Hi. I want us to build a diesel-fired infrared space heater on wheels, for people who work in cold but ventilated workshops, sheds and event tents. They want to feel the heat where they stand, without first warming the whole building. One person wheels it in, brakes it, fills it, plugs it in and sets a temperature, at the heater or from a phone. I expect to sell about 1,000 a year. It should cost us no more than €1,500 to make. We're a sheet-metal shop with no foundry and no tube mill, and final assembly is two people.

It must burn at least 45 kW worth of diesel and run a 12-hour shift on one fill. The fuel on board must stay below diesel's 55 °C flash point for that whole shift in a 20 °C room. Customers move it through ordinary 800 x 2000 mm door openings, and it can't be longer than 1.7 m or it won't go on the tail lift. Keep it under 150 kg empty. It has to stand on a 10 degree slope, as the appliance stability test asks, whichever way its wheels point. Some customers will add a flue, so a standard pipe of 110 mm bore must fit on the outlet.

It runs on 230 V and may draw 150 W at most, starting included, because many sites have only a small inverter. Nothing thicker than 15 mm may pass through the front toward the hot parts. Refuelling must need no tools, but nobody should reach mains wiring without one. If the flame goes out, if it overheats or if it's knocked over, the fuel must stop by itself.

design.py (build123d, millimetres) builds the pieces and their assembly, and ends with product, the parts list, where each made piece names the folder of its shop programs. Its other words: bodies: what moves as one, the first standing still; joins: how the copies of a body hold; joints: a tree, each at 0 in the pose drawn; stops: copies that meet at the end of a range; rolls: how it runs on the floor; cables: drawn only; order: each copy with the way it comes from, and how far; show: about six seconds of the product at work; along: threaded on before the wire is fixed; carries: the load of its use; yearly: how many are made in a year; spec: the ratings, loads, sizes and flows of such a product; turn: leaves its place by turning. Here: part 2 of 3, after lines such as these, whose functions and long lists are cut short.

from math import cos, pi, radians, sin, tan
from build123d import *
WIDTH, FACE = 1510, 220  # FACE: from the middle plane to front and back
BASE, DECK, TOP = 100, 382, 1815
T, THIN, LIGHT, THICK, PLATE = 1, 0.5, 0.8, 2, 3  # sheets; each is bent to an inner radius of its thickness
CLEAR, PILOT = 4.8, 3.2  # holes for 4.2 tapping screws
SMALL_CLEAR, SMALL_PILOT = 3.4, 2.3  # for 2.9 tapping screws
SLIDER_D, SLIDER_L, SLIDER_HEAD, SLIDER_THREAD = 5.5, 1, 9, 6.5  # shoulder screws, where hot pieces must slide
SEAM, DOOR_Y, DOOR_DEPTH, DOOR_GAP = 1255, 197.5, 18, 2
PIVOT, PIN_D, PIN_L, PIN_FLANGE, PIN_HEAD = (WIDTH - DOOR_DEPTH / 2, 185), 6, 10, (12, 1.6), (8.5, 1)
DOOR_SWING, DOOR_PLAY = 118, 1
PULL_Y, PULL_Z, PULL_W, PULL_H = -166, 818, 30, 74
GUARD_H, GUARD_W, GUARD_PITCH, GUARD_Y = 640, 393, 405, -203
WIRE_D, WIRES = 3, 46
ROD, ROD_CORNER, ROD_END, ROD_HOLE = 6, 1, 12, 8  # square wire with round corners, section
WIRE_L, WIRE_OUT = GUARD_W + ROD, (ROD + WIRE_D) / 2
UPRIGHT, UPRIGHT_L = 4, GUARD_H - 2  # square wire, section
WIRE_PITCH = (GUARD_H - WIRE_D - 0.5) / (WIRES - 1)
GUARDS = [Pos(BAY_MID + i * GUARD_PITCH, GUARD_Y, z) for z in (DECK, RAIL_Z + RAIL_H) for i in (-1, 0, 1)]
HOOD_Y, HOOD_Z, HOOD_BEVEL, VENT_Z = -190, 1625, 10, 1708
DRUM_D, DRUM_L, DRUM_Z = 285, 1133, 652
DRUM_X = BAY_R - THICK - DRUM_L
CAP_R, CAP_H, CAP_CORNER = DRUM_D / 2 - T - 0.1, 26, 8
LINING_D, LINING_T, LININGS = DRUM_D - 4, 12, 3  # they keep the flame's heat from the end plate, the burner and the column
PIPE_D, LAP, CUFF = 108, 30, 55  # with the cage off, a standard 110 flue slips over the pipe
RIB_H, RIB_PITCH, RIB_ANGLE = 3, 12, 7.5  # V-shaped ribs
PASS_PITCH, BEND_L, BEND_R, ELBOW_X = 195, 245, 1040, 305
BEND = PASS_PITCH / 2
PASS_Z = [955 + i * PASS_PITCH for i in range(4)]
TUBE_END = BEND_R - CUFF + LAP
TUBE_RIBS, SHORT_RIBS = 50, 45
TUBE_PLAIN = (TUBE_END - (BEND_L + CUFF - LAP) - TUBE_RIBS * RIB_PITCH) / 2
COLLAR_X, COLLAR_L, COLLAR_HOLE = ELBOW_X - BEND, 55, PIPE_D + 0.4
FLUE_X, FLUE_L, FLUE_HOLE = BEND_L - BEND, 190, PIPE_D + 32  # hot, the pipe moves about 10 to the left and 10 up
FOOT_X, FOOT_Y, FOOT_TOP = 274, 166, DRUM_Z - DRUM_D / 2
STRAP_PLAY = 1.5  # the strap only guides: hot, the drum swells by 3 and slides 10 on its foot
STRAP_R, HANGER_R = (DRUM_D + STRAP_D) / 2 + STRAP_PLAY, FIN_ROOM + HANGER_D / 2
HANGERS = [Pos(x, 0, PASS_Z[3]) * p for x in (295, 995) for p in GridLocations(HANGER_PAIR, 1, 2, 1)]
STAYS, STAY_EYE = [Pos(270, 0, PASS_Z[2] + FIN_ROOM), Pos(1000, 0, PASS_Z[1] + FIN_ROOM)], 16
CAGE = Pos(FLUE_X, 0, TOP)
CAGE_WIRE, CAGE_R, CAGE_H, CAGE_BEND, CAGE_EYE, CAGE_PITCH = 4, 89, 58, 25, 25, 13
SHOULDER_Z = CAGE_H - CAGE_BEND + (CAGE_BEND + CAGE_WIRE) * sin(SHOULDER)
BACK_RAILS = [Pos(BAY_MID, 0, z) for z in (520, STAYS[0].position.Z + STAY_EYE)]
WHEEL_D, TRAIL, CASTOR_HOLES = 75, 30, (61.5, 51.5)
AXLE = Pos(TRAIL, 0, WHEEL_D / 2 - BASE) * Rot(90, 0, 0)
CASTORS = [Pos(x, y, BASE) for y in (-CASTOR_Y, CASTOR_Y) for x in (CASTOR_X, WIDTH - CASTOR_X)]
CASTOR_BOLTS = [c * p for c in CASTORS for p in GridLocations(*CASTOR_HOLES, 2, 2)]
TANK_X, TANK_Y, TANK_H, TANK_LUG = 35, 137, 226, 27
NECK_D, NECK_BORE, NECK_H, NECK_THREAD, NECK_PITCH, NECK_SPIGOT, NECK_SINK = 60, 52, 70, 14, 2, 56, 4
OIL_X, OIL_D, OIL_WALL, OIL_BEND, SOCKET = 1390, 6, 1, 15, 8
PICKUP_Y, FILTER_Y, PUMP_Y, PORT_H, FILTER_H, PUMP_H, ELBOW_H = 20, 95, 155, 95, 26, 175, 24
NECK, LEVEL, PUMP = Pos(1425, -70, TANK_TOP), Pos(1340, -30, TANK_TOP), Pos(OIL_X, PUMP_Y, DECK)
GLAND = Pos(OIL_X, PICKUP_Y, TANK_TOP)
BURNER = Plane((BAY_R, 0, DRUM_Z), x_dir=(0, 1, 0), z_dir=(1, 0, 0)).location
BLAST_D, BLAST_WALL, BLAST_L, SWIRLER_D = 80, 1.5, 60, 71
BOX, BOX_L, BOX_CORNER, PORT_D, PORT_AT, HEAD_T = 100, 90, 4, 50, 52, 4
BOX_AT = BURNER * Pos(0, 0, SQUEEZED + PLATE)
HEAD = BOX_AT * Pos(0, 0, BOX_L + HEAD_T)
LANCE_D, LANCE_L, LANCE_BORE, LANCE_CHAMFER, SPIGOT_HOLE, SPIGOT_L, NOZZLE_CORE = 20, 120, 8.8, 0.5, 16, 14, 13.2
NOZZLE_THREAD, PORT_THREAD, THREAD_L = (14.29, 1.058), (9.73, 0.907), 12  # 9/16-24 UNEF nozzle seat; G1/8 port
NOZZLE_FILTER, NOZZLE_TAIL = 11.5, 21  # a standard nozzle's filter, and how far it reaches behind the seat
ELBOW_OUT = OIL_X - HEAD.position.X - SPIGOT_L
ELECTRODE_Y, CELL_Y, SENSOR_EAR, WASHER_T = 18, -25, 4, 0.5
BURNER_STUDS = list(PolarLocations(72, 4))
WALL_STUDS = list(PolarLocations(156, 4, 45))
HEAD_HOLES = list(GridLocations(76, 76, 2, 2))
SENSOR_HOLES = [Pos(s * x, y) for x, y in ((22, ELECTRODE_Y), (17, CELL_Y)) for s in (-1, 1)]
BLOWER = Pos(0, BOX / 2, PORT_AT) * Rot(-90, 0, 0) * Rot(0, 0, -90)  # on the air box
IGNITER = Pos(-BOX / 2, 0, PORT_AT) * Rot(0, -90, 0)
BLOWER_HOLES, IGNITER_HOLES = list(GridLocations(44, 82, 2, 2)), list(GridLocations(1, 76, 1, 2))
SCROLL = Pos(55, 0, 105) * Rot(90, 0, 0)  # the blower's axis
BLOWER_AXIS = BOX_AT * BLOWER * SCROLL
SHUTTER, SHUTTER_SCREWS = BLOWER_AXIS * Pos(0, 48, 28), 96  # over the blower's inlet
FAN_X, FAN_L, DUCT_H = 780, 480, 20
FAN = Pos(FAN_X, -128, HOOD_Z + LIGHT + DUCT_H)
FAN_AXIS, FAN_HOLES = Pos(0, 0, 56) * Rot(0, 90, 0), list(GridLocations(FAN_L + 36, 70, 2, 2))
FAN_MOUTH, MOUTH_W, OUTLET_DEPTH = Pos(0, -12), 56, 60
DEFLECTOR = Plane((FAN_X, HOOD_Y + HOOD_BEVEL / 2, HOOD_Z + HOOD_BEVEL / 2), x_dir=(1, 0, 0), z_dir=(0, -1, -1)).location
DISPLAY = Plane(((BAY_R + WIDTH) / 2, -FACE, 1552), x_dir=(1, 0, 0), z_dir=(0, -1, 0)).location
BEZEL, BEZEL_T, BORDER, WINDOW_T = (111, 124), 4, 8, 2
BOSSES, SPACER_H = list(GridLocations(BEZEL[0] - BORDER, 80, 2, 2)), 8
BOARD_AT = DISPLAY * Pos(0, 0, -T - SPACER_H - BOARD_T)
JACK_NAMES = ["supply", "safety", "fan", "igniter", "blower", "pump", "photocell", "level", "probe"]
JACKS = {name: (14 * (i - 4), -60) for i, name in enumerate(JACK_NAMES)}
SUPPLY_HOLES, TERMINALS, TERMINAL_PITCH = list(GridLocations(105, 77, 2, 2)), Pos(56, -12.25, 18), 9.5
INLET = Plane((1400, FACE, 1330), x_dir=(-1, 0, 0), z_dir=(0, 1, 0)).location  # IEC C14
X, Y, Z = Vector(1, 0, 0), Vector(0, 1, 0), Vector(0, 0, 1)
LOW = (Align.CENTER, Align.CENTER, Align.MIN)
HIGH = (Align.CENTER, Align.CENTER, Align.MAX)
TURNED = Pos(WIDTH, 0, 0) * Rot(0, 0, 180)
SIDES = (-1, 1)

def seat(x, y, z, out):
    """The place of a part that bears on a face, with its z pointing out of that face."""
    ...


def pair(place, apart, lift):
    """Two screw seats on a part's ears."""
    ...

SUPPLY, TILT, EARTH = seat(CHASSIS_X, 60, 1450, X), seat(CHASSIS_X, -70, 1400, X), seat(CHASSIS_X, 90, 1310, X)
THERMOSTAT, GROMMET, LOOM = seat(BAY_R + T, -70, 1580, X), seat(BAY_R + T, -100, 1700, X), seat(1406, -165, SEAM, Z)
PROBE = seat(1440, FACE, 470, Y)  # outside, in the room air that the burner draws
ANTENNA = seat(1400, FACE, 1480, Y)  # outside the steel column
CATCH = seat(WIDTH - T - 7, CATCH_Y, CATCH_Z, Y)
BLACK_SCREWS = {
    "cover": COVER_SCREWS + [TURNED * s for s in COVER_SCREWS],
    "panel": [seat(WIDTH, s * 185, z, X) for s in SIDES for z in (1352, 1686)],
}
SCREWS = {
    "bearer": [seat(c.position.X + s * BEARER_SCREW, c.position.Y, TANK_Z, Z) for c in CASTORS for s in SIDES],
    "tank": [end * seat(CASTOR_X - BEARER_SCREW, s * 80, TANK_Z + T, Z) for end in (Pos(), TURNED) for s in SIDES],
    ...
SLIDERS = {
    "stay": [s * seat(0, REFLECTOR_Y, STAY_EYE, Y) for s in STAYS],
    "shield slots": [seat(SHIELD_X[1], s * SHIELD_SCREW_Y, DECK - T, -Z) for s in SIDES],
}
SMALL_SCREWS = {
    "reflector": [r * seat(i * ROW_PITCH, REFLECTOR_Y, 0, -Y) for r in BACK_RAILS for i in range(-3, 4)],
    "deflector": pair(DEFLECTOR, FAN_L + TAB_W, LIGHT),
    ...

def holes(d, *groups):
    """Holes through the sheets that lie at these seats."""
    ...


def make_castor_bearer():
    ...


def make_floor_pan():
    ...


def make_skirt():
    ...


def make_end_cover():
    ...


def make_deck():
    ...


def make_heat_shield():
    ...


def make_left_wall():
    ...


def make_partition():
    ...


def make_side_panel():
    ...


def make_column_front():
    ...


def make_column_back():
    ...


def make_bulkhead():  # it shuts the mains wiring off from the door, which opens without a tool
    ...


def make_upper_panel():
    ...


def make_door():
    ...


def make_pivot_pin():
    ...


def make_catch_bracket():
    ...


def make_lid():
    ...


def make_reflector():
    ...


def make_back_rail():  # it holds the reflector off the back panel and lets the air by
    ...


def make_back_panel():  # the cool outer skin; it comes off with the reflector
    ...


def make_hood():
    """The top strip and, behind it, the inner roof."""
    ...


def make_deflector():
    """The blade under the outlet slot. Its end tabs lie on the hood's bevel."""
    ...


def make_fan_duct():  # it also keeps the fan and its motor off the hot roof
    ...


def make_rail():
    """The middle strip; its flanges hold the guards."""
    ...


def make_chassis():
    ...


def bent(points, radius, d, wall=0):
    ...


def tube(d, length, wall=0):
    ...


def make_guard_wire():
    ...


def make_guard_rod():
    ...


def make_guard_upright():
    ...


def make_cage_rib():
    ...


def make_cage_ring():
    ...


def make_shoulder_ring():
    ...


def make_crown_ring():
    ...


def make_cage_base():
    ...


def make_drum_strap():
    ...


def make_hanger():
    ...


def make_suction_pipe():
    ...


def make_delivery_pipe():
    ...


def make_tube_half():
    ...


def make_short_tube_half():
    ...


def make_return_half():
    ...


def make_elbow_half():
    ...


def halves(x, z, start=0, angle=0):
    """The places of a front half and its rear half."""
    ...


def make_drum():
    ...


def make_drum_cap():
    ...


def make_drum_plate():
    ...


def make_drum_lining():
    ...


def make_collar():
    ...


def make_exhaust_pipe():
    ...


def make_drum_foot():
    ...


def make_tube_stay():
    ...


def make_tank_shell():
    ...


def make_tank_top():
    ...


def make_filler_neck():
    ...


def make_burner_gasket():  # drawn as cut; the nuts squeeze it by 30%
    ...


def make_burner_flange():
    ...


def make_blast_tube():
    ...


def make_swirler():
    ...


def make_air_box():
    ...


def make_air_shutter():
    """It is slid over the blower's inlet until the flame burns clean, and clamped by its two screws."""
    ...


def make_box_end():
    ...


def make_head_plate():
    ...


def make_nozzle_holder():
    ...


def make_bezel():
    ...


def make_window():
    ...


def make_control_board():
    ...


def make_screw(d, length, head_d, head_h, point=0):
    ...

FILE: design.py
def make_shoulder_screw():
    with BuildPart() as screw:
        with Locations((0, 0, SLIDER_L)):
            add(make_screw(4.2, SLIDER_L + SLIDER_THREAD, SLIDER_HEAD, 3.4))
        Cylinder(SLIDER_D / 2, SLIDER_L, align=LOW)
    return screw.part


def hexagon(flats, height, z=0):
    with BuildSketch(Plane.XY.offset(z), mode=Mode.PRIVATE) as outline:
        RegularPolygon(flats / 2, 6, major_radius=False)
    extrude(outline.sketch, amount=height)

def make_nut(d, flats, height, collar=None):
    with BuildPart() as nut:
        hexagon(flats, height)
        if collar:  # a flange, or the crown over a nylon insert: diameter, height
            Cylinder(collar[0] / 2, collar[1], align=LOW)
        Hole(d / 2)
    return nut.part


def make_castor_bolt():
    with BuildPart() as bolt:
        hexagon(13, 5.3)
        Cylinder(4, 16, align=HIGH)
    return bolt.part


def make_castor_plate():
    with BuildPart() as plate:
        with BuildSketch():
            RectangleRounded(77, 67, 6)
            with GridLocations(*CASTOR_HOLES, 2, 2):
                Circle(4.1, mode=Mode.SUBTRACT)
        extrude(amount=-2.5)
        Cylinder(24, 7, align=HIGH)  # upper ball race
        Cylinder(5, 15, align=HIGH)  # king pin
        with Locations((0, 0, -14.2)):
            Cylinder(7, 2, align=HIGH)
    return plate.part


def make_castor_fork():
    with BuildPart() as fork:
        with BuildSketch(Plane.XZ):
            with Locations((TRAIL, WHEEL_D / 2 - BASE)):
                Circle(11)
            with Locations((0, -13)):
                Rectangle(50, 4)
            make_hull()
        extrude(amount=18.5, both=True)
        with Locations((0, 0, -14)):
            Box(200, 32, BASE, align=HIGH, mode=Mode.SUBTRACT)
        with Locations((0, 0, -14)):  # lower ball race
            Cylinder(27, 6.9, align=LOW)
        Hole(5.1)
        with Locations(AXLE):
            Cylinder(4, 44)
            with Locations((0, 0, -21), (0, 0, 23.5)):
                Cylinder(7, 4)
    return fork.part


def make_castor_hub():
    with BuildPart() as hub:
        Cylinder(27, 22)
        Cylinder(30, 8)  # this rib keeps the tyre
        Cylinder(10, 31.6)
        Hole(4.1)
    return hub.part


def make_castor_tyre():
    with BuildPart() as tyre:
        Cylinder(WHEEL_D / 2, 25)
        fillet(tyre.edges().filter_by(GeomType.CIRCLE), 5)
        Hole(27)
        Cylinder(30, 8, mode=Mode.SUBTRACT)
    return tyre.part


def make_castor_pedal():
    with BuildPart() as pedal:
        with BuildSketch(Plane.XY.offset(18.7)):
            Rectangle(74, 13)
            Circle(12)
            Circle(4.1, mode=Mode.SUBTRACT)
        extrude(amount=2.5)
        with Locations((-28, 5.5, 18.7), (28, 5.5, 18.7)):  # treads
            Box(18, 2, 16, align=LOW)
    return pedal.part


def make_guard_clip():
    span = GUARD_PITCH - GUARD_W + ROD
    with BuildPart() as clip:
        with BuildSketch():
            RectangleRounded(span + 1.6, ROD + 1.6, ROD_CORNER + 0.8)
            RectangleRounded(span, ROD, ROD_CORNER, mode=Mode.SUBTRACT)
            with Locations((0, ROD / 2)):
                Rectangle(span - 1, ROD, mode=Mode.SUBTRACT)
        extrude(amount=4.5, both=True)
    return clip.part


def make_pull():
    with BuildPart() as pull:
        with BuildSketch():
            RectangleRounded(PULL_H + 5, PULL_W + 5, 2)
        extrude(amount=1)
        Box(PULL_H - 0.2, PULL_W - 0.2, 15, align=HIGH)
        with BuildSketch(Plane.YZ):  # barbs behind the door
            Polygon((-PULL_W / 2 - 0.7, -T), (-PULL_W / 2 + 0.1, -T - 4), (PULL_W / 2 - 0.1, -T - 4), (PULL_W / 2 + 0.7, -T), align=None)
        extrude(amount=8, both=True)
        with Locations((0, 0, -1)):
            Box(PULL_H - 3, PULL_W - 3, 12.6, align=HIGH, mode=Mode.SUBTRACT)
        with Locations((0, -3)):  # the mouth leaves a lip for the fingers
            Box(PULL_H - 3, PULL_W - 9, 4, mode=Mode.SUBTRACT)
    return pull.part


def make_catch():
    with BuildPart() as catch:
        with BuildSketch(Pos(0, 0.4)):
            Rectangle(46, 13.2)
            with GridLocations(35, 1, 2, 1):  # it is slid up to the door before it is tightened
                SlotOverall(6, 3.5, rotation=90, mode=Mode.SUBTRACT)
        extrude(amount=3)
        with Locations((0, 0.4)):
            Box(24, 13.2, 13, align=LOW)
        with Locations((0, 0, 6.5)):  # poles
            Box(20, 14, 9)
    return catch.part


def make_grommet(hole, bore, t):
    with BuildPart() as grommet:
        Cylinder(hole / 2 + 2.5, 2, align=LOW)
        with Locations((0, 0, -t)):  # barb
            Cone(hole / 2 - 0.5, hole / 2 + 0.8, 3, align=HIGH)
        Cylinder(hole / 2, t, align=HIGH)
        Hole(bore / 2)
    return grommet.part


def make_fuel_cap():
    with BuildPart() as cap:
        with BuildSketch(Plane.XY.offset(-NECK_THREAD + 2)):
            Circle(36)
            with PolarLocations(39, 12):
                Circle(5, mode=Mode.SUBTRACT)
        extrude(amount=NECK_THREAD + 4)
        with Locations((0, 0, 1)):
            Cylinder(NECK_D / 2, NECK_THREAD, align=HIGH, mode=Mode.SUBTRACT)
        Hole(0.75)  # vent
    return cap.part


def make_strainer():
    with BuildPart() as strainer:
        Cylinder(NECK_D / 2 - 2, 1, align=LOW)
        Cylinder(NECK_BORE / 2 - 0.3, 90, align=HIGH)
        with Locations((0, 0, 1)):
            Cylinder(NECK_BORE / 2 - 1.5, 90, align=HIGH, mode=Mode.SUBTRACT)
        with PolarLocations(13, 6):  # the mesh
            Hole(5)
    return strainer.part


def make_level_switch():
    with BuildPart() as switch:
        Cylinder(29, 3, align=LOW)
        Cylinder(8, 12, align=LOW)
        Cylinder(4, TANK_H - 15, align=HIGH)
        with Locations((0, 0, 45 - TANK_H)):  # float
            Cylinder(12, 25)
        holes(CLEAR, pair(Pos(), 44, 0))
    return switch.part


def union(z):
    """A compression union for the oil pipe, with its mouth at z."""
    hexagon(13, 12, z - 12)
    with Locations((0, 0, z)):
        Cylinder(OIL_D / 2, SOCKET, align=HIGH, mode=Mode.SUBTRACT)


def make_tank_gland():
    with BuildPart() as gland:
        with BuildSketch():
            SlotOverall(44, 22)
        extrude(amount=3)
        Cylinder(6.8, 3, align=HIGH)
        union(15)
        Hole(OIL_D / 2)
        holes(CLEAR, pair(Pos(), 32, 0))
    return gland.part


def make_fuel_pump():
    with BuildPart() as pump:
        Box(92, 36, 2, align=LOW)
        Box(30, 36, PORT_H + 15, align=LOW)
        with Locations((0, 0, PORT_H + 15)):  # coil
            Cylinder(23, PUMP_H - PORT_H - 27, align=LOW)
        union(PUMP_H)
        with Locations(Location((0, -18, PORT_H), (-90, 0, 0))):
            Cylinder(PORT_THREAD[0] / 2, 10, align=LOW, mode=Mode.SUBTRACT)
            Cylinder(2, 20, align=LOW, mode=Mode.SUBTRACT)
        with Locations((0, 0, PORT_H)):
            Cylinder(2, PUMP_H, align=LOW, mode=Mode.SUBTRACT)
        holes(CLEAR, pair(Pos(), 76, 0))
    return pump.part


def make_fuel_filter():
    reach = PUMP_Y - FILTER_Y - 18
    with BuildPart() as bowl:
        Cylinder(19, 65, align=HIGH)
        fillet(bowl.edges().group_by(Axis.Z)[0], 10)
        Cylinder(23, 2 * (FILTER_H - 12))
        union(FILTER_H)
        with Locations(Rot(-90, 0, 0)):
            Cylinder(8, reach, align=LOW)
            Cylinder(PORT_THREAD[0] / 2, reach + 8, align=LOW)
            Cylinder(2, reach + 8, align=LOW, mode=Mode.SUBTRACT)
        Cylinder(2, FILTER_H, align=LOW, mode=Mode.SUBTRACT)
    return bowl.part


def make_oil_elbow():
    with BuildPart() as elbow:
        Box(14, 14, 24)
        union(ELBOW_H)
        with Locations(Rot(0, -90, 0)):
            Cylinder(6.5, ELBOW_OUT, align=LOW)
            Cylinder(PORT_THREAD[0] / 2, ELBOW_OUT + 8, align=LOW)
            Cylinder(2, ELBOW_OUT + 8, align=LOW, mode=Mode.SUBTRACT)
        Cylinder(2, ELBOW_H, align=LOW, mode=Mode.SUBTRACT)
    return elbow.part


def make_nozzle():
    with BuildPart() as nozzle:
        hexagon(16, 7, -7)
        with Locations((0, 0, -7)):
            Cone(4, 7, 9, align=HIGH)
        Cylinder(NOZZLE_THREAD[0] / 2, 9, align=LOW)
        Cylinder(NOZZLE_FILTER / 2, NOZZLE_TAIL, align=LOW)
        with Locations((0, 0, -14)):
            Cylinder(2, 14 + NOZZLE_TAIL, align=LOW, mode=Mode.SUBTRACT)
        Hole(0.3)
    return nozzle.part


def make_electrodes():
    tip, gap, wire = -LANCE_L - 19, 2.5, 2
    with BuildPart() as electrodes:
        with BuildSketch(Plane.XY.offset(HEAD_T)):
            SlotOverall(54, 17)
        extrude(amount=SENSOR_EAR)
        with BuildSketch(Plane.XY.offset(12)):
            SlotOverall(30, 14)
        extrude(amount=-30)
        for s in SIDES:
            with Locations((s * 8, 0, 18)):
                Cylinder(4.5, LANCE_L + 8, align=HIGH)
            add(bent([(s * 8, 0, -100), (s * 8, 0, tip + 16), (s * (gap + wire) / 2, -6, tip)], 4, wire))
        holes(4.5, pair(Pos(), 44, HEAD_T))
    return electrodes.part


def make_photocell():
    with BuildPart() as cell:
        with BuildSketch():
            SlotOverall(44, 20)
        extrude(amount=SENSOR_EAR)
        with Locations((0, 0, 16)):
            Cylinder(8.5, 50, align=HIGH)
        holes(4.5, pair(Pos(), 34, 0))
    return cell.part


def make_igniter():
    with BuildPart() as igniter:
        Box(56, 60, 34, align=LOW)
        fillet(igniter.edges().filter_by(Axis.Z), 4)
        Box(20, 88, 3, align=LOW)
        with Locations(*[Location((28, s * 12, 20), (0, 90, 0)) for s in SIDES]):  # high-voltage towers
            Cylinder(5, 12, align=LOW)
        holes(CLEAR, IGNITER_HOLES)
    return igniter.part

def make_blower_housing():
    with BuildPart() as housing:
        with Locations(SCROLL):
            Cylinder(80, 56)
        Box(54, 56, SCROLL.position.Z, align=LOW)
        Box(60, 94, 3, align=LOW)
        with Locations(SCROLL):
            Cylinder(78, 52, mode=Mode.SUBTRACT)
            with Locations((0, 0, -26)):  # external-rotor motor and its spindle
                Cylinder(24, 3, align=LOW)
                Cylinder(4, 30, align=LOW)
                with Locations((0, 0, 30)):
                    Cylinder(6, 2, align=LOW)
        with BuildSketch(SCROLL * Pos(0, 0, 26)):  # inlet, with a finger guard
            Circle(42)
            with GridLocations(10, 1, 8, 1):
                Rectangle(2, 90, mode=Mode.SUBTRACT)
        extrude(amount=2, mode=Mode.SUBTRACT)
        Box(50, 52, SCROLL.position.Z, align=LOW, mode=Mode.SUBTRACT)
        holes(CLEAR, BLOWER_HOLES)
        holes(PILOT, [(BOX_AT * BLOWER).inverse() * s for s in SCREWS["shutter"]])
    return housing.part


def make_blower_wheel():
    with BuildPart() as wheel:
        with Locations((0, 0, -22.8)):
            Cylinder(60, 1.5, align=LOW)
            Cylinder(26, 26.6, align=LOW)
            with PolarLocations(52, 20):
                Box(15, 1, 45, rotation=(0, 0, 30), align=LOW)
        Hole(4.05)
    return wheel.part


def make_fan_housing():
    with BuildPart() as housing:
        with BuildSketch(Plane.YZ):  # scroll and tongue: it draws from the front and above, and blows down
            Polygon((16, 2), (18, 2), (48, 40), (48, 81), (23, 104), (20, 104), (46, 80), (46, 41), align=None)
            Polygon((-42, 2), (-40, 2), (-40, 26), (-35, 31), (-36, 32), (-42, 27), align=None)
        extrude(amount=FAN_L / 2, both=True)
        with GridLocations(FAN_L + 2, 1, 2, 1):
            Box(2, 96, 104, align=LOW)
        Box(FAN_L + 52, 96, 2, align=LOW)
        with Locations(FAN_MOUTH):
            Box(FAN_L, MOUTH_W, 2, align=LOW, mode=Mode.SUBTRACT)
        with Locations(FAN_AXIS):
            Cylinder(3, FAN_L)
            with Locations((0, 0, FAN_L / 2)):  # motor
                Cylinder(21, 45, align=LOW)
        holes(SMALL_CLEAR, FAN_HOLES)
    return housing.part


def make_fan_wheel():
    with BuildPart() as wheel:
        with PolarLocations(33, 12):
            Box(12, 1, FAN_L - 2, rotation=(0, 0, 30))
        with Locations(*[(0, 0, s * (FAN_L / 2 - 1.2)) for s in SIDES]):
            Cylinder(40, 2)
        Hole(3.05)
    return wheel.part


def make_power_supply():
    with BuildPart() as supply:
        Box(129, 97, 18, align=LOW)
        with Locations((-8.5, 0, 0)):
            Box(112, 97, 30, align=LOW)
        with Locations(TERMINALS), GridLocations(1, TERMINAL_PITCH, 1, 8):  # walls between the terminals
            Box(15, 1.5, 7, align=LOW)
        with Locations(*SUPPLY_HOLES):
            Cylinder(1.5, 4, align=LOW, mode=Mode.SUBTRACT)
    return supply.part


def make_inlet():
    with BuildPart() as inlet:
        with BuildSketch():
            RectangleRounded(31, 51.5, 2)
            SlotOverall(50, 10)
        extrude(amount=3)
        Box(27.1, 47.1, 24, align=HIGH)
        with Locations((0, -13.5, 3)):
            Box(24.6, 16.6, 16.5, align=HIGH, mode=Mode.SUBTRACT)
        with Locations((0, 14, 3)):  # rocker
            Box(18, 12, 3, align=LOW)
        with Locations((-4, 14, -24), (4, 14, -24), (0, -11.5, -24)):  # live, neutral and earth tabs
            Box(0.8, 4.8, 8, align=HIGH)
        holes(SMALL_CLEAR, pair(Pos(), 40, 0))
    return inlet.part


def make_sensor(d, height, apart, ear):
    """A round switch on two ears, with two tabs."""
    with BuildPart() as sensor:
        with BuildSketch():
            SlotOverall(apart + 8, 8)
        extrude(amount=ear)
        Cylinder(d / 2, height, align=LOW)
        with Locations((0, 0, height)), GridLocations(1, 12, 1, 2):
            Box(6.3, 0.8, 9, align=LOW)
        holes(SMALL_CLEAR, pair(Pos(), apart, 0))
    return sensor.part


def make_room_probe():
    with BuildPart() as probe:
        hexagon(13, 2)
        Cylinder(3, 6, align=LOW)  # bead
        Cylinder(4, 12, align=HIGH)
    return probe.part


def make_antenna():
    with BuildPart() as antenna:
        Cone(15, 13, 8, align=LOW)
        Cylinder(4, 12, align=HIGH)
    return antenna.part


def make_lug(t, hole, barrel):
    """A ring lug with its barrel toward +x."""
    with BuildPart() as lug:
        Cylinder(hole, t, align=LOW)
        Box(12, 4, t, align=(Align.MIN, Align.CENTER, Align.MIN))
        with Locations(Location((7, 0, barrel / 2 + 0.2), (0, 90, 0))):
            Cylinder(barrel / 2, 10, align=LOW)
        Hole(hole / 2)
    return lug.part


# Fasteners' places, and the lists that describe the product

def flat(groups):
    return [place for group in groups.values() for place in group]


def copies(name, count, first=1):
    return [f"{name}-{first + i}" for i in range(count)]


def put(names, way, travel=50):
    return {"put": [names] if isinstance(names, str) else names, "from": list(way), "travel": travel}


def lead_in(names, *moves):
    return {"put": [names] if isinstance(names, str) else names, "path": [list(move) for move in moves]}


def group(name, first, *steps):
    return {"group": name, "steps": [{"put": [first] if isinstance(first, str) else first}, *steps]}


def drive(key, *onward):
    """The steps that drive one group of screws, each along its own axis."""
    name, groups = next(kind for kind in (("Screw", SCREWS), ("Black screw", BLACK_SCREWS), ("Small screw", SMALL_SCREWS), ("Shoulder screw", SLIDERS)) if key in kind[1])
    ways = {}
    for i, (owner, place) in enumerate((owner, place) for owner in groups for place in groups[owner]):
        if owner == key:
            ways.setdefault(tuple(round(c) for c in Plane(place).z_dir), []).append(f"{name}-{i + 1}")
    return [lead_in(names, Vector(way) * 12, *onward) for way, names in ways.items()]


def at(place, *point):
    return (place * Pos(*point)).position


def lead(colour, *points, d=2):
    points = [Vector(p) for p in points]
    ways = [(b - a).normalized() for a, b in zip(points[:1] + points, points[1:] + points[-1:])]
    return {"d": d, "finish": f"{colour} plastic", "through": [["frame", list(p), list(way)] for p, way in zip(points, ways)]}


def jack(name, side, drop=None):
    """The way out of one pin of a socket on the board and, with a drop, down through the bulkhead."""
    u, v = JACKS[name]
    pin = at(BOARD_AT, u + 2 * side, v, 0)
    if not drop:
        return [pin, pin + Y * 25]
    lane = LOOM * list(GridLocations(2.2, 2.2, 4, 3))[2 * JACK_NAMES[3:].index(name) + (side > 0)]
    return [pin, pin + Y * 25, *[at(lane, 0, 0, z) for z in (100, 20, -20)], (pin.X, LOOM.position.Y, drop)]


def twin(name, drop, end, out, *by):
    """Two leads from a socket to a unit's terminals, which they meet against the direction 'out'."""
    across = Y if out.X else X
    return [lead(colour, *jack(name, s, drop), *[Vector(p) + across * 2 * s for p in (*by, end + out * 25, end)]) for s, colour in zip(SIDES, ("red", "black"))]


def spark_lead(start, end, bend=20):
    """It leaves the igniter and arches over the burner's head, down onto an electrode's angled cap."""
    steps, span = [radians(a) for a in range(0, 181, 30)], (end - start) / 2
    rise = [at(HEAD, start, bend * (1 - cos(a)), bend * sin(a) - 2) for a in steps[:3]]
    return lead("red", *rise, *[at(HEAD, start + span * (1 - cos(a)), bend + span * sin(a), bend - 2) for a in steps], d=5)


def terminal(k, out=0):
    return at(SUPPLY * TERMINALS, 0, TERMINAL_PITCH * k, out)


def tab(place, height, side):
    return [at(place, 0, 6 * side, height + 9 + out) for out in (0, 25)]


M3_SEATS = [SUPPLY * p * seat(0, 0, -T, -Z) for p in SUPPLY_HOLES]
M4_SEATS = [HEAD * p * Pos(0, 0, HEAD_T + SENSOR_EAR) for p in SENSOR_HOLES] + [HEAD * p * Pos(0, 0, HEAD_T) for p in HEAD_HOLES]
M5_SEATS = [seat(h.position.X, s * HANGER_R, z, out) for z, out in ((HOOD_Z, -Z), (HOOD_Z + LIGHT, Z)) for h in HANGERS for s in SIDES]
M6_SEATS = [BURNER * p * Pos(0, 0, T) for p in WALL_STUDS] + [BOX_AT * p for p in BURNER_STUDS]
M8_SEATS = [seat(FOOT_X, s * STRAP_R, z, out) for z, out in ((FOOT_TOP, Z), (FOOT_TOP - PLATE, -Z)) for s in SIDES] + [p * seat(0, 0, -T, -Z) for p in (PROBE, ANTENNA)]
NOZZLE = HEAD * Pos(0, 0, -LANCE_L)

if __name__ == "__main__":
    wire, rod, upright = make_guard_wire(), make_guard_rod(), make_guard_upright()
    tube_half, short_half, return_half, elbow_half = make_tube_half(), make_short_tube_half(), make_return_half(), make_elbow_half()
    skirt, cover, stay, hanger, rib, cage_ring = make_skirt(), make_end_cover(), make_tube_stay(), make_hanger(), make_cage_rib(), make_cage_ring()
    plate, fork, hub, tyre, pedal = make_castor_plate(), make_castor_fork(), make_castor_hub(), make_castor_tyre(), make_castor_pedal()
    screw, small_screw = make_screw(4.2, 9.5, 8, 3.4, 3.4), make_screw(2.9, 9.5, 5.5, 2.4, 2.3)
    m3_screw, m4_screw, bolt = make_screw(3, 3, 5.6, 2.4), make_screw(4, 10, 8, 3.1), make_castor_bolt()
    m6_nut, m8_nut, lock_nut = make_nut(6, 10, 6, (14.2, 1.1)), make_nut(8, 13, 6.8), make_nut(8, 13, 6.8, (12.2, 9.2))
    m3_washer, m4_washer, stud, spacer = tube(6, WASHER_T, 1.4), tube(8, WASHER_T, 1.85), tube(6, 16), tube(10, SPACER_H, 1.8)
    bearer, pin, clip, grommet = make_castor_bearer(), make_pivot_pin(), make_guard_clip(), make_grommet(16, 12, T)
    back_rail, m5_nut = make_back_rail(), make_nut(5, 8, 5, (11.8, 1))
    lining, shoulder_screw = make_drum_lining(), make_shoulder_screw()
    assembly = Compound(children=[
        *[place * bearer for place in (Pos(), TURNED)],  # Castor bearer
        Pos() * make_floor_pan(),  # Floor pan-1
        *[place * skirt for place in (Pos(), TURNED)],  # Skirt
        *[place * cover for place in (Pos(), TURNED)],  # End cover
        Pos() * make_deck(),  # Deck-1
        Pos() * make_heat_shield(),  # Heat shield-1
        Pos() * make_left_wall(),  # Left wall-1
        Pos() * make_partition(),  # Partition-1
        Pos() * make_side_panel(),  # Side panel-1
        Pos() * make_column_front(),  # Column front-1
        Pos() * make_column_back(),  # Column back-1
        Pos() * make_bulkhead(),  # Bulkhead-1
        Pos() * make_upper_panel(),  # Upper panel-1
        Pos() * make_door(),  # Door-1
        *[place * pin for place in (Pos(*PIVOT, DECK), seat(*PIVOT, SEAM, -Z))],  # Pivot pin
        Pos() * make_catch_bracket(),  # Catch bracket-1
        Pos() * make_lid(),  # Lid-1
        Pos() * make_reflector(),  # Reflector-1
        *[place * back_rail for place in BACK_RAILS],  # Back rail
        Pos() * make_back_panel(),  # Back panel-1
        Pos() * make_hood(),  # Hood-1
        DEFLECTOR * make_deflector(),  # Deflector-1
        Pos() * make_fan_duct(),  # Fan duct-1
        Pos() * make_rail(),  # Rail-1
        Pos() * make_chassis(),  # Chassis-1
        *[g * seat(-WIRE_L / 2, -WIRE_OUT, WIRE_D / 2 + k * WIRE_PITCH, X) * wire for g in GUARDS for k in range(WIRES)],  # Guard wire
        *[g * Pos(s * GUARD_W / 2, 0, -ROD_END) * rod for g in GUARDS for s in SIDES],  # Guard rod
        *[g * Pos(0, -WIRE_OUT - (WIRE_D + UPRIGHT) / 2, (GUARD_H - UPRIGHT_L) / 2) * upright for g in GUARDS],  # Guard upright
        *[GUARDS[i] * Pos(GUARD_PITCH / 2, 0, GUARD_H / 2) * clip for i in (0, 1, 3, 4)],  # Guard clip
        CAGE * make_cage_base(),  # Cage base-1
        *[CAGE * p * rib for p in PolarLocations(0, 4)],  # Cage rib
        *[CAGE * Pos(0, 0, CAGE_H - CAGE_BEND - k * CAGE_PITCH) * cage_ring for k in range(3)],  # Cage ring
        CAGE * Pos(0, 0, SHOULDER_Z) * make_shoulder_ring(),  # Shoulder ring-1
        CAGE * Pos(0, 0, CAGE_H + CAGE_WIRE) * make_crown_ring(),  # Crown ring-1
        Pos(DRUM_X, 0, DRUM_Z) * make_drum(),  # Drum-1
        seat(DRUM_X - CAP_H / 2, 0, DRUM_Z, X) * make_drum_cap(),  # Drum cap-1
        BURNER * Pos(0, 0, -THICK) * make_drum_plate(),  # Drum plate-1
        *[BURNER * Pos(0, 0, -THICK - (k + 1) * LINING_T) * lining for k in range(LININGS)],  # Drum lining
        Pos(COLLAR_X, 0, PASS_Z[0] - BEND - CUFF + LAP - COLLAR_L) * make_collar(),  # Collar-1
        *[p * short_half for p in halves(TUBE_END - TUBE_PLAIN - SHORT_RIBS * RIB_PITCH, PASS_Z[0])],  # Short tube half
        *[p * tube_half for z in PASS_Z[1:] for p in halves(TUBE_END - TUBE_PLAIN - TUBE_RIBS * RIB_PITCH, z)],  # Tube half
        *[p * return_half for x, z, start in zip((BEND_R, BEND_L, BEND_R), PASS_Z, (-90, 90, -90)) for p in halves(x, z + BEND, start, 180)],  # Return half
        *[p * elbow_half for p in halves(ELBOW_X, PASS_Z[0] - BEND, 90, 90) + halves(BEND_L, PASS_Z[3] + BEND, 180, 90)],  # Elbow half
        Pos(FLUE_X, 0, PASS_Z[3] + BEND + CUFF - LAP) * make_exhaust_pipe(),  # Exhaust pipe-1
        Pos(FOOT_X, 0, DECK) * make_drum_foot(),  # Drum foot-1
        Pos(FOOT_X, 0, DRUM_Z + STRAP_PLAY) * make_drum_strap(),  # Drum strap-1
        *[place * Rot(180, 0, 0) * hanger for place in HANGERS],  # Hanger
        *[place * stay for place in STAYS],  # Tube stay
        Pos() * make_tank_shell(),  # Tank shell-1
        Pos() * make_tank_top(),  # Tank top-1
        NECK * make_filler_neck(),  # Filler neck-1
        Pos(OIL_X, PICKUP_Y) * make_suction_pipe(),  # Suction pipe-1
        Pos(OIL_X, 0) * make_delivery_pipe(),  # Delivery pipe-1
        BURNER * make_burner_gasket(),  # Burner gasket-1
        BOX_AT * Pos(0, 0, -PLATE) * make_burner_flange(),  # Burner flange-1
        BOX_AT * Pos(0, 0, -BLAST_L) * make_blast_tube(),  # Blast tube-1
        NOZZLE * Pos(0, 0, -25) * Rot(180, 0, 0) * make_swirler(),  # Swirler-1
        BOX_AT * make_air_box(),  # Air box-1
        BOX_AT * Pos(0, 0, BOX_L) * make_box_end(),  # Box end-1
        SHUTTER * make_air_shutter(),  # Air shutter-1
        HEAD * make_head_plate(),  # Head plate-1
        HEAD * make_nozzle_holder(),  # Nozzle holder-1
        DISPLAY * make_bezel(),  # Bezel-1
        DISPLAY * Pos(0, 0, BEZEL_T - WINDOW_T) * make_window(),  # Window-1
        BOARD_AT * make_control_board(),  # Control board-1
        *[c * plate for c in CASTORS],  # Castor plate
        *[c * fork for c in CASTORS],  # Castor fork
        *[c * AXLE * hub for c in CASTORS],  # Castor hub
        *[c * AXLE * tyre for c in CASTORS],  # Castor tyre
        *[c * AXLE * Rot(0, 0, 40) * pedal for c in CASTORS[:2]],  # Castor pedal
        seat(WIDTH, PULL_Y, PULL_Z, X) * make_pull(),  # Pull-1
        CATCH * make_catch(),  # Catch-1
        NECK * Pos(0, 0, NECK_H) * make_strainer(),  # Strainer-1
        NECK * Pos(0, 0, NECK_H) * make_fuel_cap(),  # Fuel cap-1
        LEVEL * make_level_switch(),  # Level switch-1

        GLAND * make_tank_gland(),  # Tank gland-1
        Pos(OIL_X, FILTER_Y, DECK + PORT_H) * make_fuel_filter(),  # Fuel filter-1
        PUMP * make_fuel_pump(),  # Fuel pump-1
        Pos(OIL_X, 0, DRUM_Z) * make_oil_elbow(),  # Oil elbow-1
        NOZZLE * make_nozzle(),  # Nozzle-1
        HEAD * Pos(0, ELECTRODE_Y) * make_electrodes(),  # Electrodes-1
        HEAD * Pos(0, CELL_Y, HEAD_T) * make_photocell(),
        BOX_AT * IGNITER * make_igniter(),  # Igniter-1
        BOX_AT * BLOWER * make_blower_housing(),  # Blower housing-1
        BLOWER_AXIS * make_blower_wheel(),  # Blower wheel-1
        FAN * make_fan_housing(),  # Fan housing-1
        FAN * FAN_AXIS * make_fan_wheel(),  # Fan wheel-1
        SUPPLY * make_power_supply(),  # Power supply-1
        INLET * make_inlet(),  # Mains inlet-1
        THERMOSTAT * make_sensor(16, 11, 24, 0.7),  # Overheat cut-out-1
        TILT * make_sensor(26, 22, 36, 2),  # Tilt switch-1
        PROBE * make_room_probe(),  # Room probe-1
        ANTENNA * make_antenna(),  # Antenna-1
        *[place * grommet for place in (GROMMET, LOOM)],  # Grommet
        EARTH * Pos(0, 0, -T) * tube(4, 12),  # Earth stud-1
        EARTH * make_lug(0.8, 4.3, 4),  # Earth lug-1
        EARTH * Pos(0, 0, 0.8 + WASHER_T) * make_nut(4, 7, 3.2),  # Earth nut-1
        *[DISPLAY * p * Pos(0, 0, -T - SPACER_H) * spacer for p in BOSSES],  # Spacer
        *[BURNER * p * Pos(0, 0, -THICK) * stud for p in WALL_STUDS + BURNER_STUDS],  # Stud
        *[place * screw for place in flat(SCREWS)],  # Screw
        *[place * screw for place in flat(BLACK_SCREWS)],  # Black screw
        *[place * small_screw for place in flat(SMALL_SCREWS)],  # Small screw
        *[place * shoulder_screw for place in flat(SLIDERS)],  # Shoulder screw
        *[place * m3_washer for place in M3_SEATS],  # M3 lock washer
        *[place * Pos(0, 0, WASHER_T) * m3_screw for place in M3_SEATS],  # M3 screw
        *[place * m4_washer for place in M4_SEATS + [EARTH * Pos(0, 0, 0.8)]],  # M4 lock washer
        *[place * Pos(0, 0, WASHER_T) * m4_screw for place in M4_SEATS],  # M4 screw
        *[place * Pos(0, 0, THICK) * bolt for place in CASTOR_BOLTS],  # Castor bolt
        *[place * seat(0, 0, -2.5, -Z) * lock_nut for place in CASTOR_BOLTS],  # Castor nut
        *[place * m5_nut for place in M5_SEATS],  # M5 nut
        *[place * m6_nut for place in M6_SEATS],  # M6 nut
        *[place * m8_nut for place in M8_SEATS],  # M8 nut
    ])


def made(material, finish, *names):
    return {name: {"folder": name.lower().replace(" ", "_"), "material": material, "finish": finish} for name in names}


def unit(name, material, finish, grams, **more):
    return {"bought": name, "material": material, "finish": finish, "grams": grams, **more}


def thread(size, start, end, male=True):
    return {"male": male, "d": size[0], "pitch": size[1], "from": list(start), "to": list(end)}


def hinge(name, on, place, **more):
    return {"name": name, "type": "hinge", "on": on, "moves": name, "at": list(place.position), "axis": list(Plane(place).z_dir), **more}


CASTOR = "swivel castor, 75 x 25 polyurethane on steel, plate 77 x 67, 75 kg, with or without side brake"
BLOWER_UNIT, FAN_UNIT = "centrifugal blower 24 V 35 W, brushless, 160 m3/h free, 100 m3/h at 380 Pa", "cross-flow fan 24 V 15 W, 80 x 480"
NECK_SIZE = (NECK_D, NECK_PITCH)
# The pipes of the heat exchanger in the order of the gas: piece, its first half, and the side it slides on from
RUN = [("Elbow half", 1, Z), ("Short tube half", 1, X), ("Return half", 1, X), ("Tube half", 1, -X), ("Return half", 3, -X),
       ("Tube half", 3, X), ("Return half", 5, X), ("Tube half", 5, -X), ("Elbow half", 3, -X)]
PIPES = [copies(name, 2, first) for name, first, _ in RUN]
PANELS = [(copies("Guard rod", 2, 2 * i + 1), copies("Guard wire", WIRES, WIRES * i + 1), f"Guard upright-{i + 1}") for i in range(len(GUARDS))]
RINGS = copies("Cage ring", 3)[::-1] + ["Shoulder ring-1", "Crown ring-1"]
LINING = copies("Drum lining", LININGS)
CASTOR_PARTS = [[f"Castor {part}-{i}" for part in ("plate", "fork", "hub", "tyre", "pedal")[:5 if i < 3 else 4]] for i in range(1, 5)]

product = {
    "name": "Mobile oil-fired radiant tube heater",
    "yearly": 1000,
    "pieces": {
        **made("galvanised steel DX51D", "zinc steel", "Castor bearer", "Floor pan", "Bulkhead", "Chassis", "Catch bracket", "Back rail", "Air shutter"),
        **made("aluminium 5052-H32", "aluminium", "Back panel"),
        **made("stainless steel 430", "brushed stainless steel", "Skirt", "End cover", "Column front", "Column back"),
        **made("stainless steel 430", "polished stainless steel", "Deck", "Left wall", "Partition", "Reflector", "Hood", "Deflector", "Rail"),
        **made("steel DC01", "#8d8f91 paint", "Side panel", "Upper panel", "Door", "Lid"),
        **made("structural steel S355", "chrome", "Guard wire", "Guard rod", "Guard upright"),
        **made("mild steel S235", "chrome", "Cage base", "Cage rib", "Cage ring", "Shoulder ring", "Crown ring"),
        **made("stainless steel 304", "#55504e paint", "Tube half", "Short tube half", "Return half", "Elbow half"),  # a fired ceramic coat
        **made("stainless steel 304", "stainless steel", "Drum", "Drum cap", "Drum plate", "Collar", "Exhaust pipe", "Drum foot", "Drum strap", "Hanger",
               "Tube stay", "Burner flange", "Blast tube", "Swirler", "Air box", "Box end", "Head plate"),
        **made("steel DC01", "black paint", "Tank shell", "Tank top", "Fan duct"),
        **made("copper", "copper", "Suction pipe", "Delivery pipe"),
        **made("mild steel S235", "black paint", "Filler neck"),
        **made("brass C360", "brass", "Nozzle holder"),
        **made("brass C260", "brass", "Pivot pin"),
        **made("felt", "white felt", "Burner gasket"),  # ceramic fibre for 1200 C
        **made("PC-ABS V0", "black plastic", "Bezel"),
        **made("acrylic", "#4b5b68 clear", "Window"),
        **made("FR4", "black plastic", "Control board"),
        **made("aluminium 5052-H32", "aluminium", "Heat shield"),  # uncoated, so that it reflects
        **made("felt", "white felt", "Drum lining"),  # ceramic fibre board for 1260 C
        "Castor plate": unit(CASTOR, "zinc steel", "zinc steel", 153),
        "Castor fork": unit(CASTOR, "zinc steel", "zinc steel", 194),
        "Castor hub": unit(CASTOR, "zinc steel", "zinc steel", 70),
        "Castor tyre": unit(CASTOR, "polyurethane", "black rubber", 60),
        "Castor pedal": unit(CASTOR, "zinc steel", "zinc steel", 35),
        "Guard clip": unit("twin rod clip 2 x 6 mm", "stainless spring steel", "stainless steel", 2, flexible=True),
        "Pull": unit("snap-in recessed pull 74 x 30, for 1 mm sheet", "PA6", "dark grey plastic", 10, flexible=True),
        "Catch": unit("magnetic catch 46 x 14 without strike plate, 4 kg", "ferrite magnet between mild steel poles", "white plastic", 14),  # 20 N through the door's paint
        "Strainer": unit("filler strainer 51 x 90", "PA6", "white plastic", 15),
        # Cap and level switch bring their seals; the switch's screws and the G1/8 threads get sealant. Neither is drawn
        "Fuel cap": unit("vented fuel cap M60 x 2 with NBR seal", "PA6", "black plastic", 40, threads=[thread(NECK_SIZE, (0, 0, 2 - NECK_THREAD), (0, 0, 1), False)]),
        "Level switch": unit("float level switch 24 V, 210 long, with NBR flange seal", "PA6", "black plastic", 50),
        "Tank gland": unit("through compression gland for 6 mm pipe, on a sealed two-screw flange", "brass", "brass", 30),
        "Fuel filter": unit("fuel oil bowl filter G1/8, 6 mm compression inlet", "aluminium", "aluminium", 160,
                            threads=[thread(PORT_THREAD, (0, PUMP_Y - FILTER_Y - 18, 0), (0, PUMP_Y - FILTER_Y - 10, 0))]),
        "Fuel pump": unit("solenoid oil pump 24 V 18 W, 9 bar, 7 L/h, with regulator and shut-off valve", "steel", "zinc steel", 550,
                          threads=[thread(PORT_THREAD, (0, -18, PORT_H), (0, -8, PORT_H), False)]),
        "Oil elbow": unit("compression elbow G1/8 x 6 mm", "brass", "brass", 35, threads=[thread(PORT_THREAD, (-ELBOW_OUT, 0, 0), (-ELBOW_OUT - 8, 0, 0))]),
        "Nozzle": unit("oil burner nozzle 1.25 US gal/h, 60 deg, 9/16-24 UNEF", "stainless steel", "brass", 20, threads=[thread(NOZZLE_THREAD, (0, 0, 0), (0, 0, 9))]),
        "Electrodes": unit("twin ignition electrode, 2.5 mm gap", "ceramic", "white ceramic", 70),
        "Photocell": unit("flame photocell 17 mm with flange", "PBT", "black plastic", 15),
        "Igniter": unit("electronic oil igniter 24 V 30 W, 2 x 7.5 kV", "PBT", "black plastic", 220),
        "Blower housing": unit(BLOWER_UNIT, "aluminium", "aluminium", 700),
        "Blower wheel": unit(BLOWER_UNIT, "zinc steel", "zinc steel", 300),
        "Fan housing": unit(FAN_UNIT, "zinc steel", "black paint", 1300),
        "Fan wheel": unit(FAN_UNIT, "aluminium", "black paint", 250),
        "Power supply": unit("enclosed power supply 24 V 108 W, 4.5 A, 129 x 97 x 30", "aluminium", "aluminium", 340,
                             threads=[thread((3, 0.5), p.position, p.position + Z * 2, False) for p in SUPPLY_HOLES]),
        "Mains inlet": unit("IEC appliance inlet with switch and fuse, C14, 10 A, screwed", "PA6", "black plastic", 30),  # its fuse is a T2A
        "Overheat cut-out": unit("bimetal thermostat on two ears, opens at 130 C, 24 V 5 A", "phenolic", "black plastic", 6),
        "Tilt switch": unit("tip-over switch 24 V 3 A, opens at 30 deg", "PBT", "black plastic", 20),
        "Room probe": unit("NTC air probe 10k, M8 panel body", "PA6", "black plastic", 3, threads=[thread((8, 1.25), (0, 0, 0), (0, 0, -12))]),
        "Antenna": unit("2.4 GHz button antenna 30 x 8, M8 panel body, with U.FL lead", "ABS", "black plastic", 8, threads=[thread((8, 1.25), (0, 0, 0), (0, 0, -12))]),
        "Grommet": unit("silicone grommet 16 x 12 for 1 mm sheet", "silicone", "black rubber", 2),
        "Earth lug": unit("uninsulated earth eyelet for an M4 stud, two leads of 0.75 mm2", "copper", "tin", 1),
        "Spacer": unit("nylon spacer 6.4 x 10 x 8", "PA6", "white plastic", 0.4),
        "M3 lock washer": unit("toothed lock washer DIN 6798 A 3.2", "spring steel", "zinc steel", 0.1),
        "M4 lock washer": unit("toothed lock washer DIN 6798 A 4.3", "spring steel", "zinc steel", 0.2),
        "Stud": unit("threaded pin M6 x 16 for welding, stainless A2", "stainless steel 304", "stainless steel", 3, threads=[thread((6, 1), (0, 0, THICK), (0, 0, 16))]),
        "M5 nut": unit("serrated flange nut M5, stainless A2, DIN 6923", "stainless steel 304", "stainless steel", 2, threads=[thread((5, 0.8), (0, 0, 0), (0, 0, 5), False)]),
        "M6 nut": unit("serrated flange nut M6, stainless A2, DIN 6923", "stainless steel 304", "stainless steel", 4, threads=[thread((6, 1), (0, 0, 0), (0, 0, 6), False)]),
        "Shoulder screw": unit("shoulder tapping screw 4.2 x 6.5, blunt end, shoulder 5.5 x 1, pan head 9", "steel", "zinc steel", 2,
                               threads=[thread((4.2, -1.4), (0, 0, 0), (0, 0, -SLIDER_THREAD))]),
        "Earth stud": {"bought": "STUD M4x12"},
        "Earth nut": {"bought": "ISO4032 M4"},
        "Screw": {"bought": "TAPPING 4.2x9.5"},
        "Black screw": {"bought": "TAPPING 4.2x9.5", "finish": "blackened steel"},
        "Small screw": {"bought": "TAPPING 2.9x9.5"},
        "M3 screw": {"bought": "ISO7045 M3x3"},
        "M4 screw": {"bought": "ISO7045 M4x10"},
        "Castor bolt": {"bought": "ISO4017 M8x16"},
        "Castor nut": {"bought": "ISO7040 M8"},
        "M8 nut": {"bought": "ISO4032 M8", "material": "stainless steel 304", "finish": "stainless steel"},
    },
    "bodies": {
        "frame": ["Floor pan-1"], "door": ["Door-1", "Pull-1"], "cap": ["Fuel cap-1"], "blower": ["Blower wheel-1"], "fan": ["Fan wheel-1"],
        **{f"swivel {i}": [f"Castor fork-{i}"] for i in range(1, 5)},
        **{f"wheel {i}": [f"Castor hub-{i}", f"Castor tyre-{i}"] for i in range(1, 5)},
        **{f"brake {i}": [f"Castor pedal-{i}"] for i in (1, 2)},
    },
    "joins": [
        # resistance welds at the wires' crossings
        *[[w, r, "weld"] for rods, wires, upright in PANELS for w in wires for r in rods + [upright]],
        *[[rib, other, "weld"] for rib in copies("Cage rib", 4) for other in RINGS + ["Cage base-1"]],
        # gas-tight TIG seams: edge welds along the flanges, fillets round the cuffs
        *[[*both, "weld"] for both in PIPES],
        *[[a[k], b[k], "weld"] for a, b in zip([["Collar-1"] * 2] + PIPES, PIPES + [["Exhaust pipe-1"] * 2]) for k in (0, 1)],
        *[[a, b, "weld"] for a, b in (
            ("Drum-1", "Drum cap-1"), ("Drum-1", "Drum plate-1"), ("Drum-1", "Collar-1"), ("Tank shell-1", "Tank top-1"), ("Tank top-1", "Filler neck-1"),
            ("Burner flange-1", "Blast tube-1"), ("Burner flange-1", "Air box-1"), ("Air box-1", "Box end-1"))],
        *[[stud, "Drum plate-1", "weld"] for stud in copies("Stud", 8)],  # plugged from behind
        # TIG tacks
        ["Tube stay-1", "Return half-4", "weld"], ["Tube stay-2", "Return half-2", "weld"], ["Blast tube-1", "Swirler-1", "weld"],
        ["Nozzle holder-1", "Head plate-1", "solder"],  # silver brazed by torch
        ["Earth stud-1", "Chassis-1", "press"],  # self-clinching
        ["Pivot pin-1", "Deck-1", "stake"], ["Pivot pin-2", "Upper panel-1", "stake"],
        # compression unions, whose nuts draw an olive onto the pipe and can be undone
        ["Suction pipe-1", "Tank gland-1", "crimp"], ["Suction pipe-1", "Fuel filter-1", "crimp"],
        ["Delivery pipe-1", "Fuel pump-1", "crimp"], ["Delivery pipe-1", "Oil elbow-1", "crimp"],
        *[[f"Guard clip-{i + 1}", f"Guard rod-{first + k}", "clamp"] for i, first in enumerate((2, 4, 8, 10)) for k in (0, 1)],
        # refractory cement for 1200 C
        *[[a, b, "glue"] for a, b in zip(["Drum plate-1"] + LINING, LINING)],
        ["Window-1", "Bezel-1", "glue"], ["Pull-1", "Door-1", "snap"],
    ],
    "joints": [
        hinge("door", "frame", Pos(*PIVOT, DECK), range=[0, DOOR_SWING], holds_by=["Catch-1", "Door-1"]),
        hinge("cap", "frame", NECK * Pos(0, 0, NECK_H), type="screw", pitch=NECK_PITCH, range=[0, 2520], comes_out=True),
        hinge("blower", "frame", BLOWER_AXIS),
        hinge("fan", "frame", FAN * FAN_AXIS),
        *[hinge(f"swivel {i + 1}", "frame", c) for i, c in enumerate(CASTORS)],
        *[hinge(f"wheel {i + 1}", f"swivel {i + 1}", c * AXLE) for i, c in enumerate(CASTORS)],
        # the pedal's cam, which presses on the wheel and holds it, is left out of the bought castor
        *[hinge(f"brake {i + 1}", f"swivel {i + 1}", c * AXLE, range=[-60, 0], holds_by=[f"Castor pedal-{i + 1}", f"Castor fork-{i + 1}"])
          for i, c in enumerate(CASTORS[:2])],
    ],
    "stops": [{"joint": "door", "at": 0, "between": ["Door-1", "Catch-1"]}, {"joint": "door", "at": DOOR_SWING, "between": ["Door-1", "Column back-1"]}],
    "rolls": {"along": [1, 0, 0], "wheels": [[f"wheel {i}", f"Castor tyre-{i}"] for i in range(1, 5)]},
    "cables": [  # their plugs, push-on sleeves and ties are left out
        # mains: live and neutral from the fused switch, earth to its stud and on to the supply
        *[lead(colour, at(INLET, x, 14, -32), at(INLET, x, 14, -60), terminal(k, 40), terminal(k)) for colour, x, k in (("brown", 4, 3), ("blue", -4, 2))],
        lead("green", at(INLET, 0, -11.5, -32), at(INLET, 0, -11.5, -60), at(EARTH, 45, 0, 25), at(EARTH, 17, 0, 2)),
        lead("green", terminal(1), terminal(1, 30), at(EARTH, 35, -20, 20), at(EARTH, 17, 0, 2)),
        *[lead(colour, *jack("supply", s), terminal(k, 40), terminal(k)) for colour, s, k in (("red", -1, -2), ("black", 1, -1))],
        # cut-out and tilt switch lie in series in the feed of pump and igniter; both close again by themselves, and the lock-out is the firmware's
        lead("yellow", *jack("safety", -1), *tab(THERMOSTAT, 11, -1)[::-1]),
        lead("yellow", *tab(THERMOSTAT, 11, 1), *tab(TILT, 22, 1)[::-1]),
        lead("yellow", *tab(TILT, 22, -1), *jack("safety", 1)[::-1]),
        *twin("fan", None, at(FAN * FAN_AXIS, 0, 0, FAN_L / 2 + 45), X, at(GROMMET, 0, 0, 60), at(GROMMET, 0, 0, 15), at(GROMMET, 0, 0, -15)),
        *twin("igniter", 760, at(BOX_AT * IGNITER, 0, 0, 34), -Y),
        *twin("blower", 860, at(BLOWER_AXIS, 0, 80, 0), Z, (1400, -110, 860), (1380, -60, 915)),
        *twin("pump", 620, at(PUMP, 23, 0, PORT_H + 40), X, (1440, -60, 585), (1450, 110, 550)),
        *twin("photocell", 680, at(HEAD, 0, CELL_Y, HEAD_T + 16), X, (1425, -50, 625)),
        *twin("level", 520, at(LEVEL, 0, 0, 12), Z, (1350, -100, 470)),
        *twin("probe", 660, at(PROBE, 0, 0, -12), -Y, (1450, -60, 600), (1460, 110, 560)),  # tied to the pump's leads, clear of the filler
        *[spark_lead(-67 - 6 * s, 8 * s) for s in SIDES],
        lead("grey", *[at(BOARD_AT, u, 6, z) for u, z in ((-57, 4), (-68, 4), (-82, -4), (-86, -25))], at(ANTENNA, 0, 0, -70), at(ANTENNA, 0, 0, -12), d=1.2),
    ],
    "order": [
        {"put": copies("Castor bearer", 2)},
        *[put(parts, -Z) for parts in CASTOR_PARTS], put(copies("Castor bolt", 16), Z),
        *[lead_in(copies("Castor nut", 16)[k::2], Z * -12, Y * 30 * s, Z * -100) for k, s in enumerate(SIDES)],
        put("Floor pan-1", Z), *drive("bearer"),
        group("tank", "Tank top-1", put("Filler neck-1", Z), put("Tank shell-1", -Z, 260),
              put("Tank gland-1", Z), *drive("gland"), put("Level switch-1", Z, TANK_H), *drive("level"), put("Strainer-1", Z, 100), put("Fuel cap-1", Z)),
        put("@tank", Z), *drive("tank"),
        put("Skirt-1", -Y), put("Skirt-2", Y), put("End cover-1", -X), put("End cover-2", X), *drive("cover"),
        group("deck", "Deck-1", put("Pivot pin-1", Z), put("Heat shield-1", -Z), *drive("shield"), *drive("shield slots")), put("@deck", Z, 80), *drive("deck"),
        put(["Left wall-1", "Partition-1"], Z), *drive("wall"),
        *[group(f"pipe {i}", front, put(rear, Y, 70)) for i, (front, rear) in enumerate(PIPES)],
        group("heat exchanger", "Drum plate-1", put(copies("Stud", 8), -X), put("Drum-1", -X),
              *[put(name, -X, DRUM_L + 20) for name in LINING], put("Drum cap-1", -X), put("Collar-1", Z),
              put("Drum strap-1", Z, 320), put(copies("M8 nut", 2), -Z, 30), put("Drum foot-1", -Z), put(copies("M8 nut", 2, 3), -Z, 20),
              *[put(f"@pipe {i}", way) for i, (_, _, way) in enumerate(RUN)], put("Exhaust pipe-1", Z), put(copies("Tube stay", 2), Y, 100)),
        lead_in("@heat exchanger", X * -20, Y * -460), put(copies("M6 nut", 4), X, 15), *drive("foot", Z * 400),
        *[{**put(f"Hanger-{i + 1}", Y, 200), "turn": {"at": list(h.position), "axis": [1, 0, 0], "angle": 90}} for i, h in enumerate(HANGERS)],
        group("pump", "Fuel pump-1", put("Fuel filter-1", -Y)), put("@pump", X, 150), *drive("pump"), lead_in("Suction pipe-1", Z * 280, X * 150),
        group("burner head", "Head plate-1", put("Nozzle holder-1", -X), put("Nozzle-1", -X),
              put("Photocell-1", X, 60), put("Electrodes-1", X, 170), put(copies("M4 lock washer", 4), X), put(copies("M4 screw", 4), X), put("Oil elbow-1", X)),
        group("burner", "Blast tube-1", put("Swirler-1", -X), put("Burner flange-1", X), put("Air box-1", X), put("Box end-1", X),
              put("@burner head", X, 160), put(copies("M4 lock washer", 4, 5), X), put(copies("M4 screw", 4, 5), X)),
        put("Burner gasket-1", X), put("@burner", X, 250), put(copies("M6 nut", 4, 5), X, 250),
        put("Igniter-1", -Y), *drive("igniter"), put(["Blower housing-1", "Blower wheel-1"], Z), *drive("blower"),
        put("Air shutter-1", Plane(SHUTTER).z_dir), *drive("shutter"),

        lead_in("Delivery pipe-1", Z * 10, X * 150),
        put("Overheat cut-out-1", X), *drive("thermostat"), put("Grommet-1", X),
        group("electrics", "Chassis-1", put("Earth stud-1", -X), put("Earth lug-1", X), put("M4 lock washer-9", X), put("Earth nut-1", X),
              put("Power supply-1", X), put(copies("M3 lock washer", 4), -X, 8), put(copies("M3 screw", 4), -X, 8), put("Tilt switch-1", X), *drive("tilt")),
        put("@electrics", X), *drive("chassis"), put("Bulkhead-1", X, 250), *drive("bulkhead"), put("Grommet-2", Z),
        group("catch", "Catch bracket-1", put("Catch-1", Y), *drive("catch")), put("@catch", X), *drive("bracket"),
        group("front", "Column front-1", put("Bezel-1", -Y), put("Window-1", -Y), put(copies("Spacer", 4), Y), put("Control board-1", Y), *drive("board")),
        group("back", "Column back-1", put("Mains inlet-1", Y), *drive("inlet"), put(["Room probe-1", "Antenna-1"], Y), put(copies("M8 nut", 2, 5), -Y)),
        put("@front", -Y, 60), put("@back", Y, 60), *drive("front", Y * 25, X * 250), *drive("rear", Y * -12, Z * 20, X * 250), *drive("jamb"),
        put("Side panel-1", Z, 1450),
        *[group(f"guard {i}", wires, put(rods, Y, 15), put(upright, -Y, 10)) for i, (rods, wires, upright) in enumerate(PANELS)],
        *[lead_in(f"@guard {i}", Z * 15, Y * -40) for i in range(3)], lead_in("Rail-1", Z * 15, Y * -60), *drive("rail"),
        *[lead_in(f"@guard {i}", Z * 15, Y * -40) for i in range(3, 6)], put(copies("Guard clip", 4), -Y, 25),
        group("hood", "Hood-1", put("Deflector-1", -Y), *drive("deflector")),
        put(copies("M5 nut", 8), Z, 30), put("@hood", Z, 260), *drive("hood"), put(copies("M5 nut", 8, 9), Z, 20),
        group("fan", "Fan duct-1", put(["Fan housing-1", "Fan wheel-1"], Z), *drive("fan")), put("@fan", Z, 200), *drive("duct"),
        group("back wall", "Back panel-1", put(copies("Back rail", 2), -Y), *drive("back rail"), put("Reflector-1", -Y), *drive("reflector")),
        put("@back wall", Y, 90), *drive("back"), *drive("stay", Y * 30),
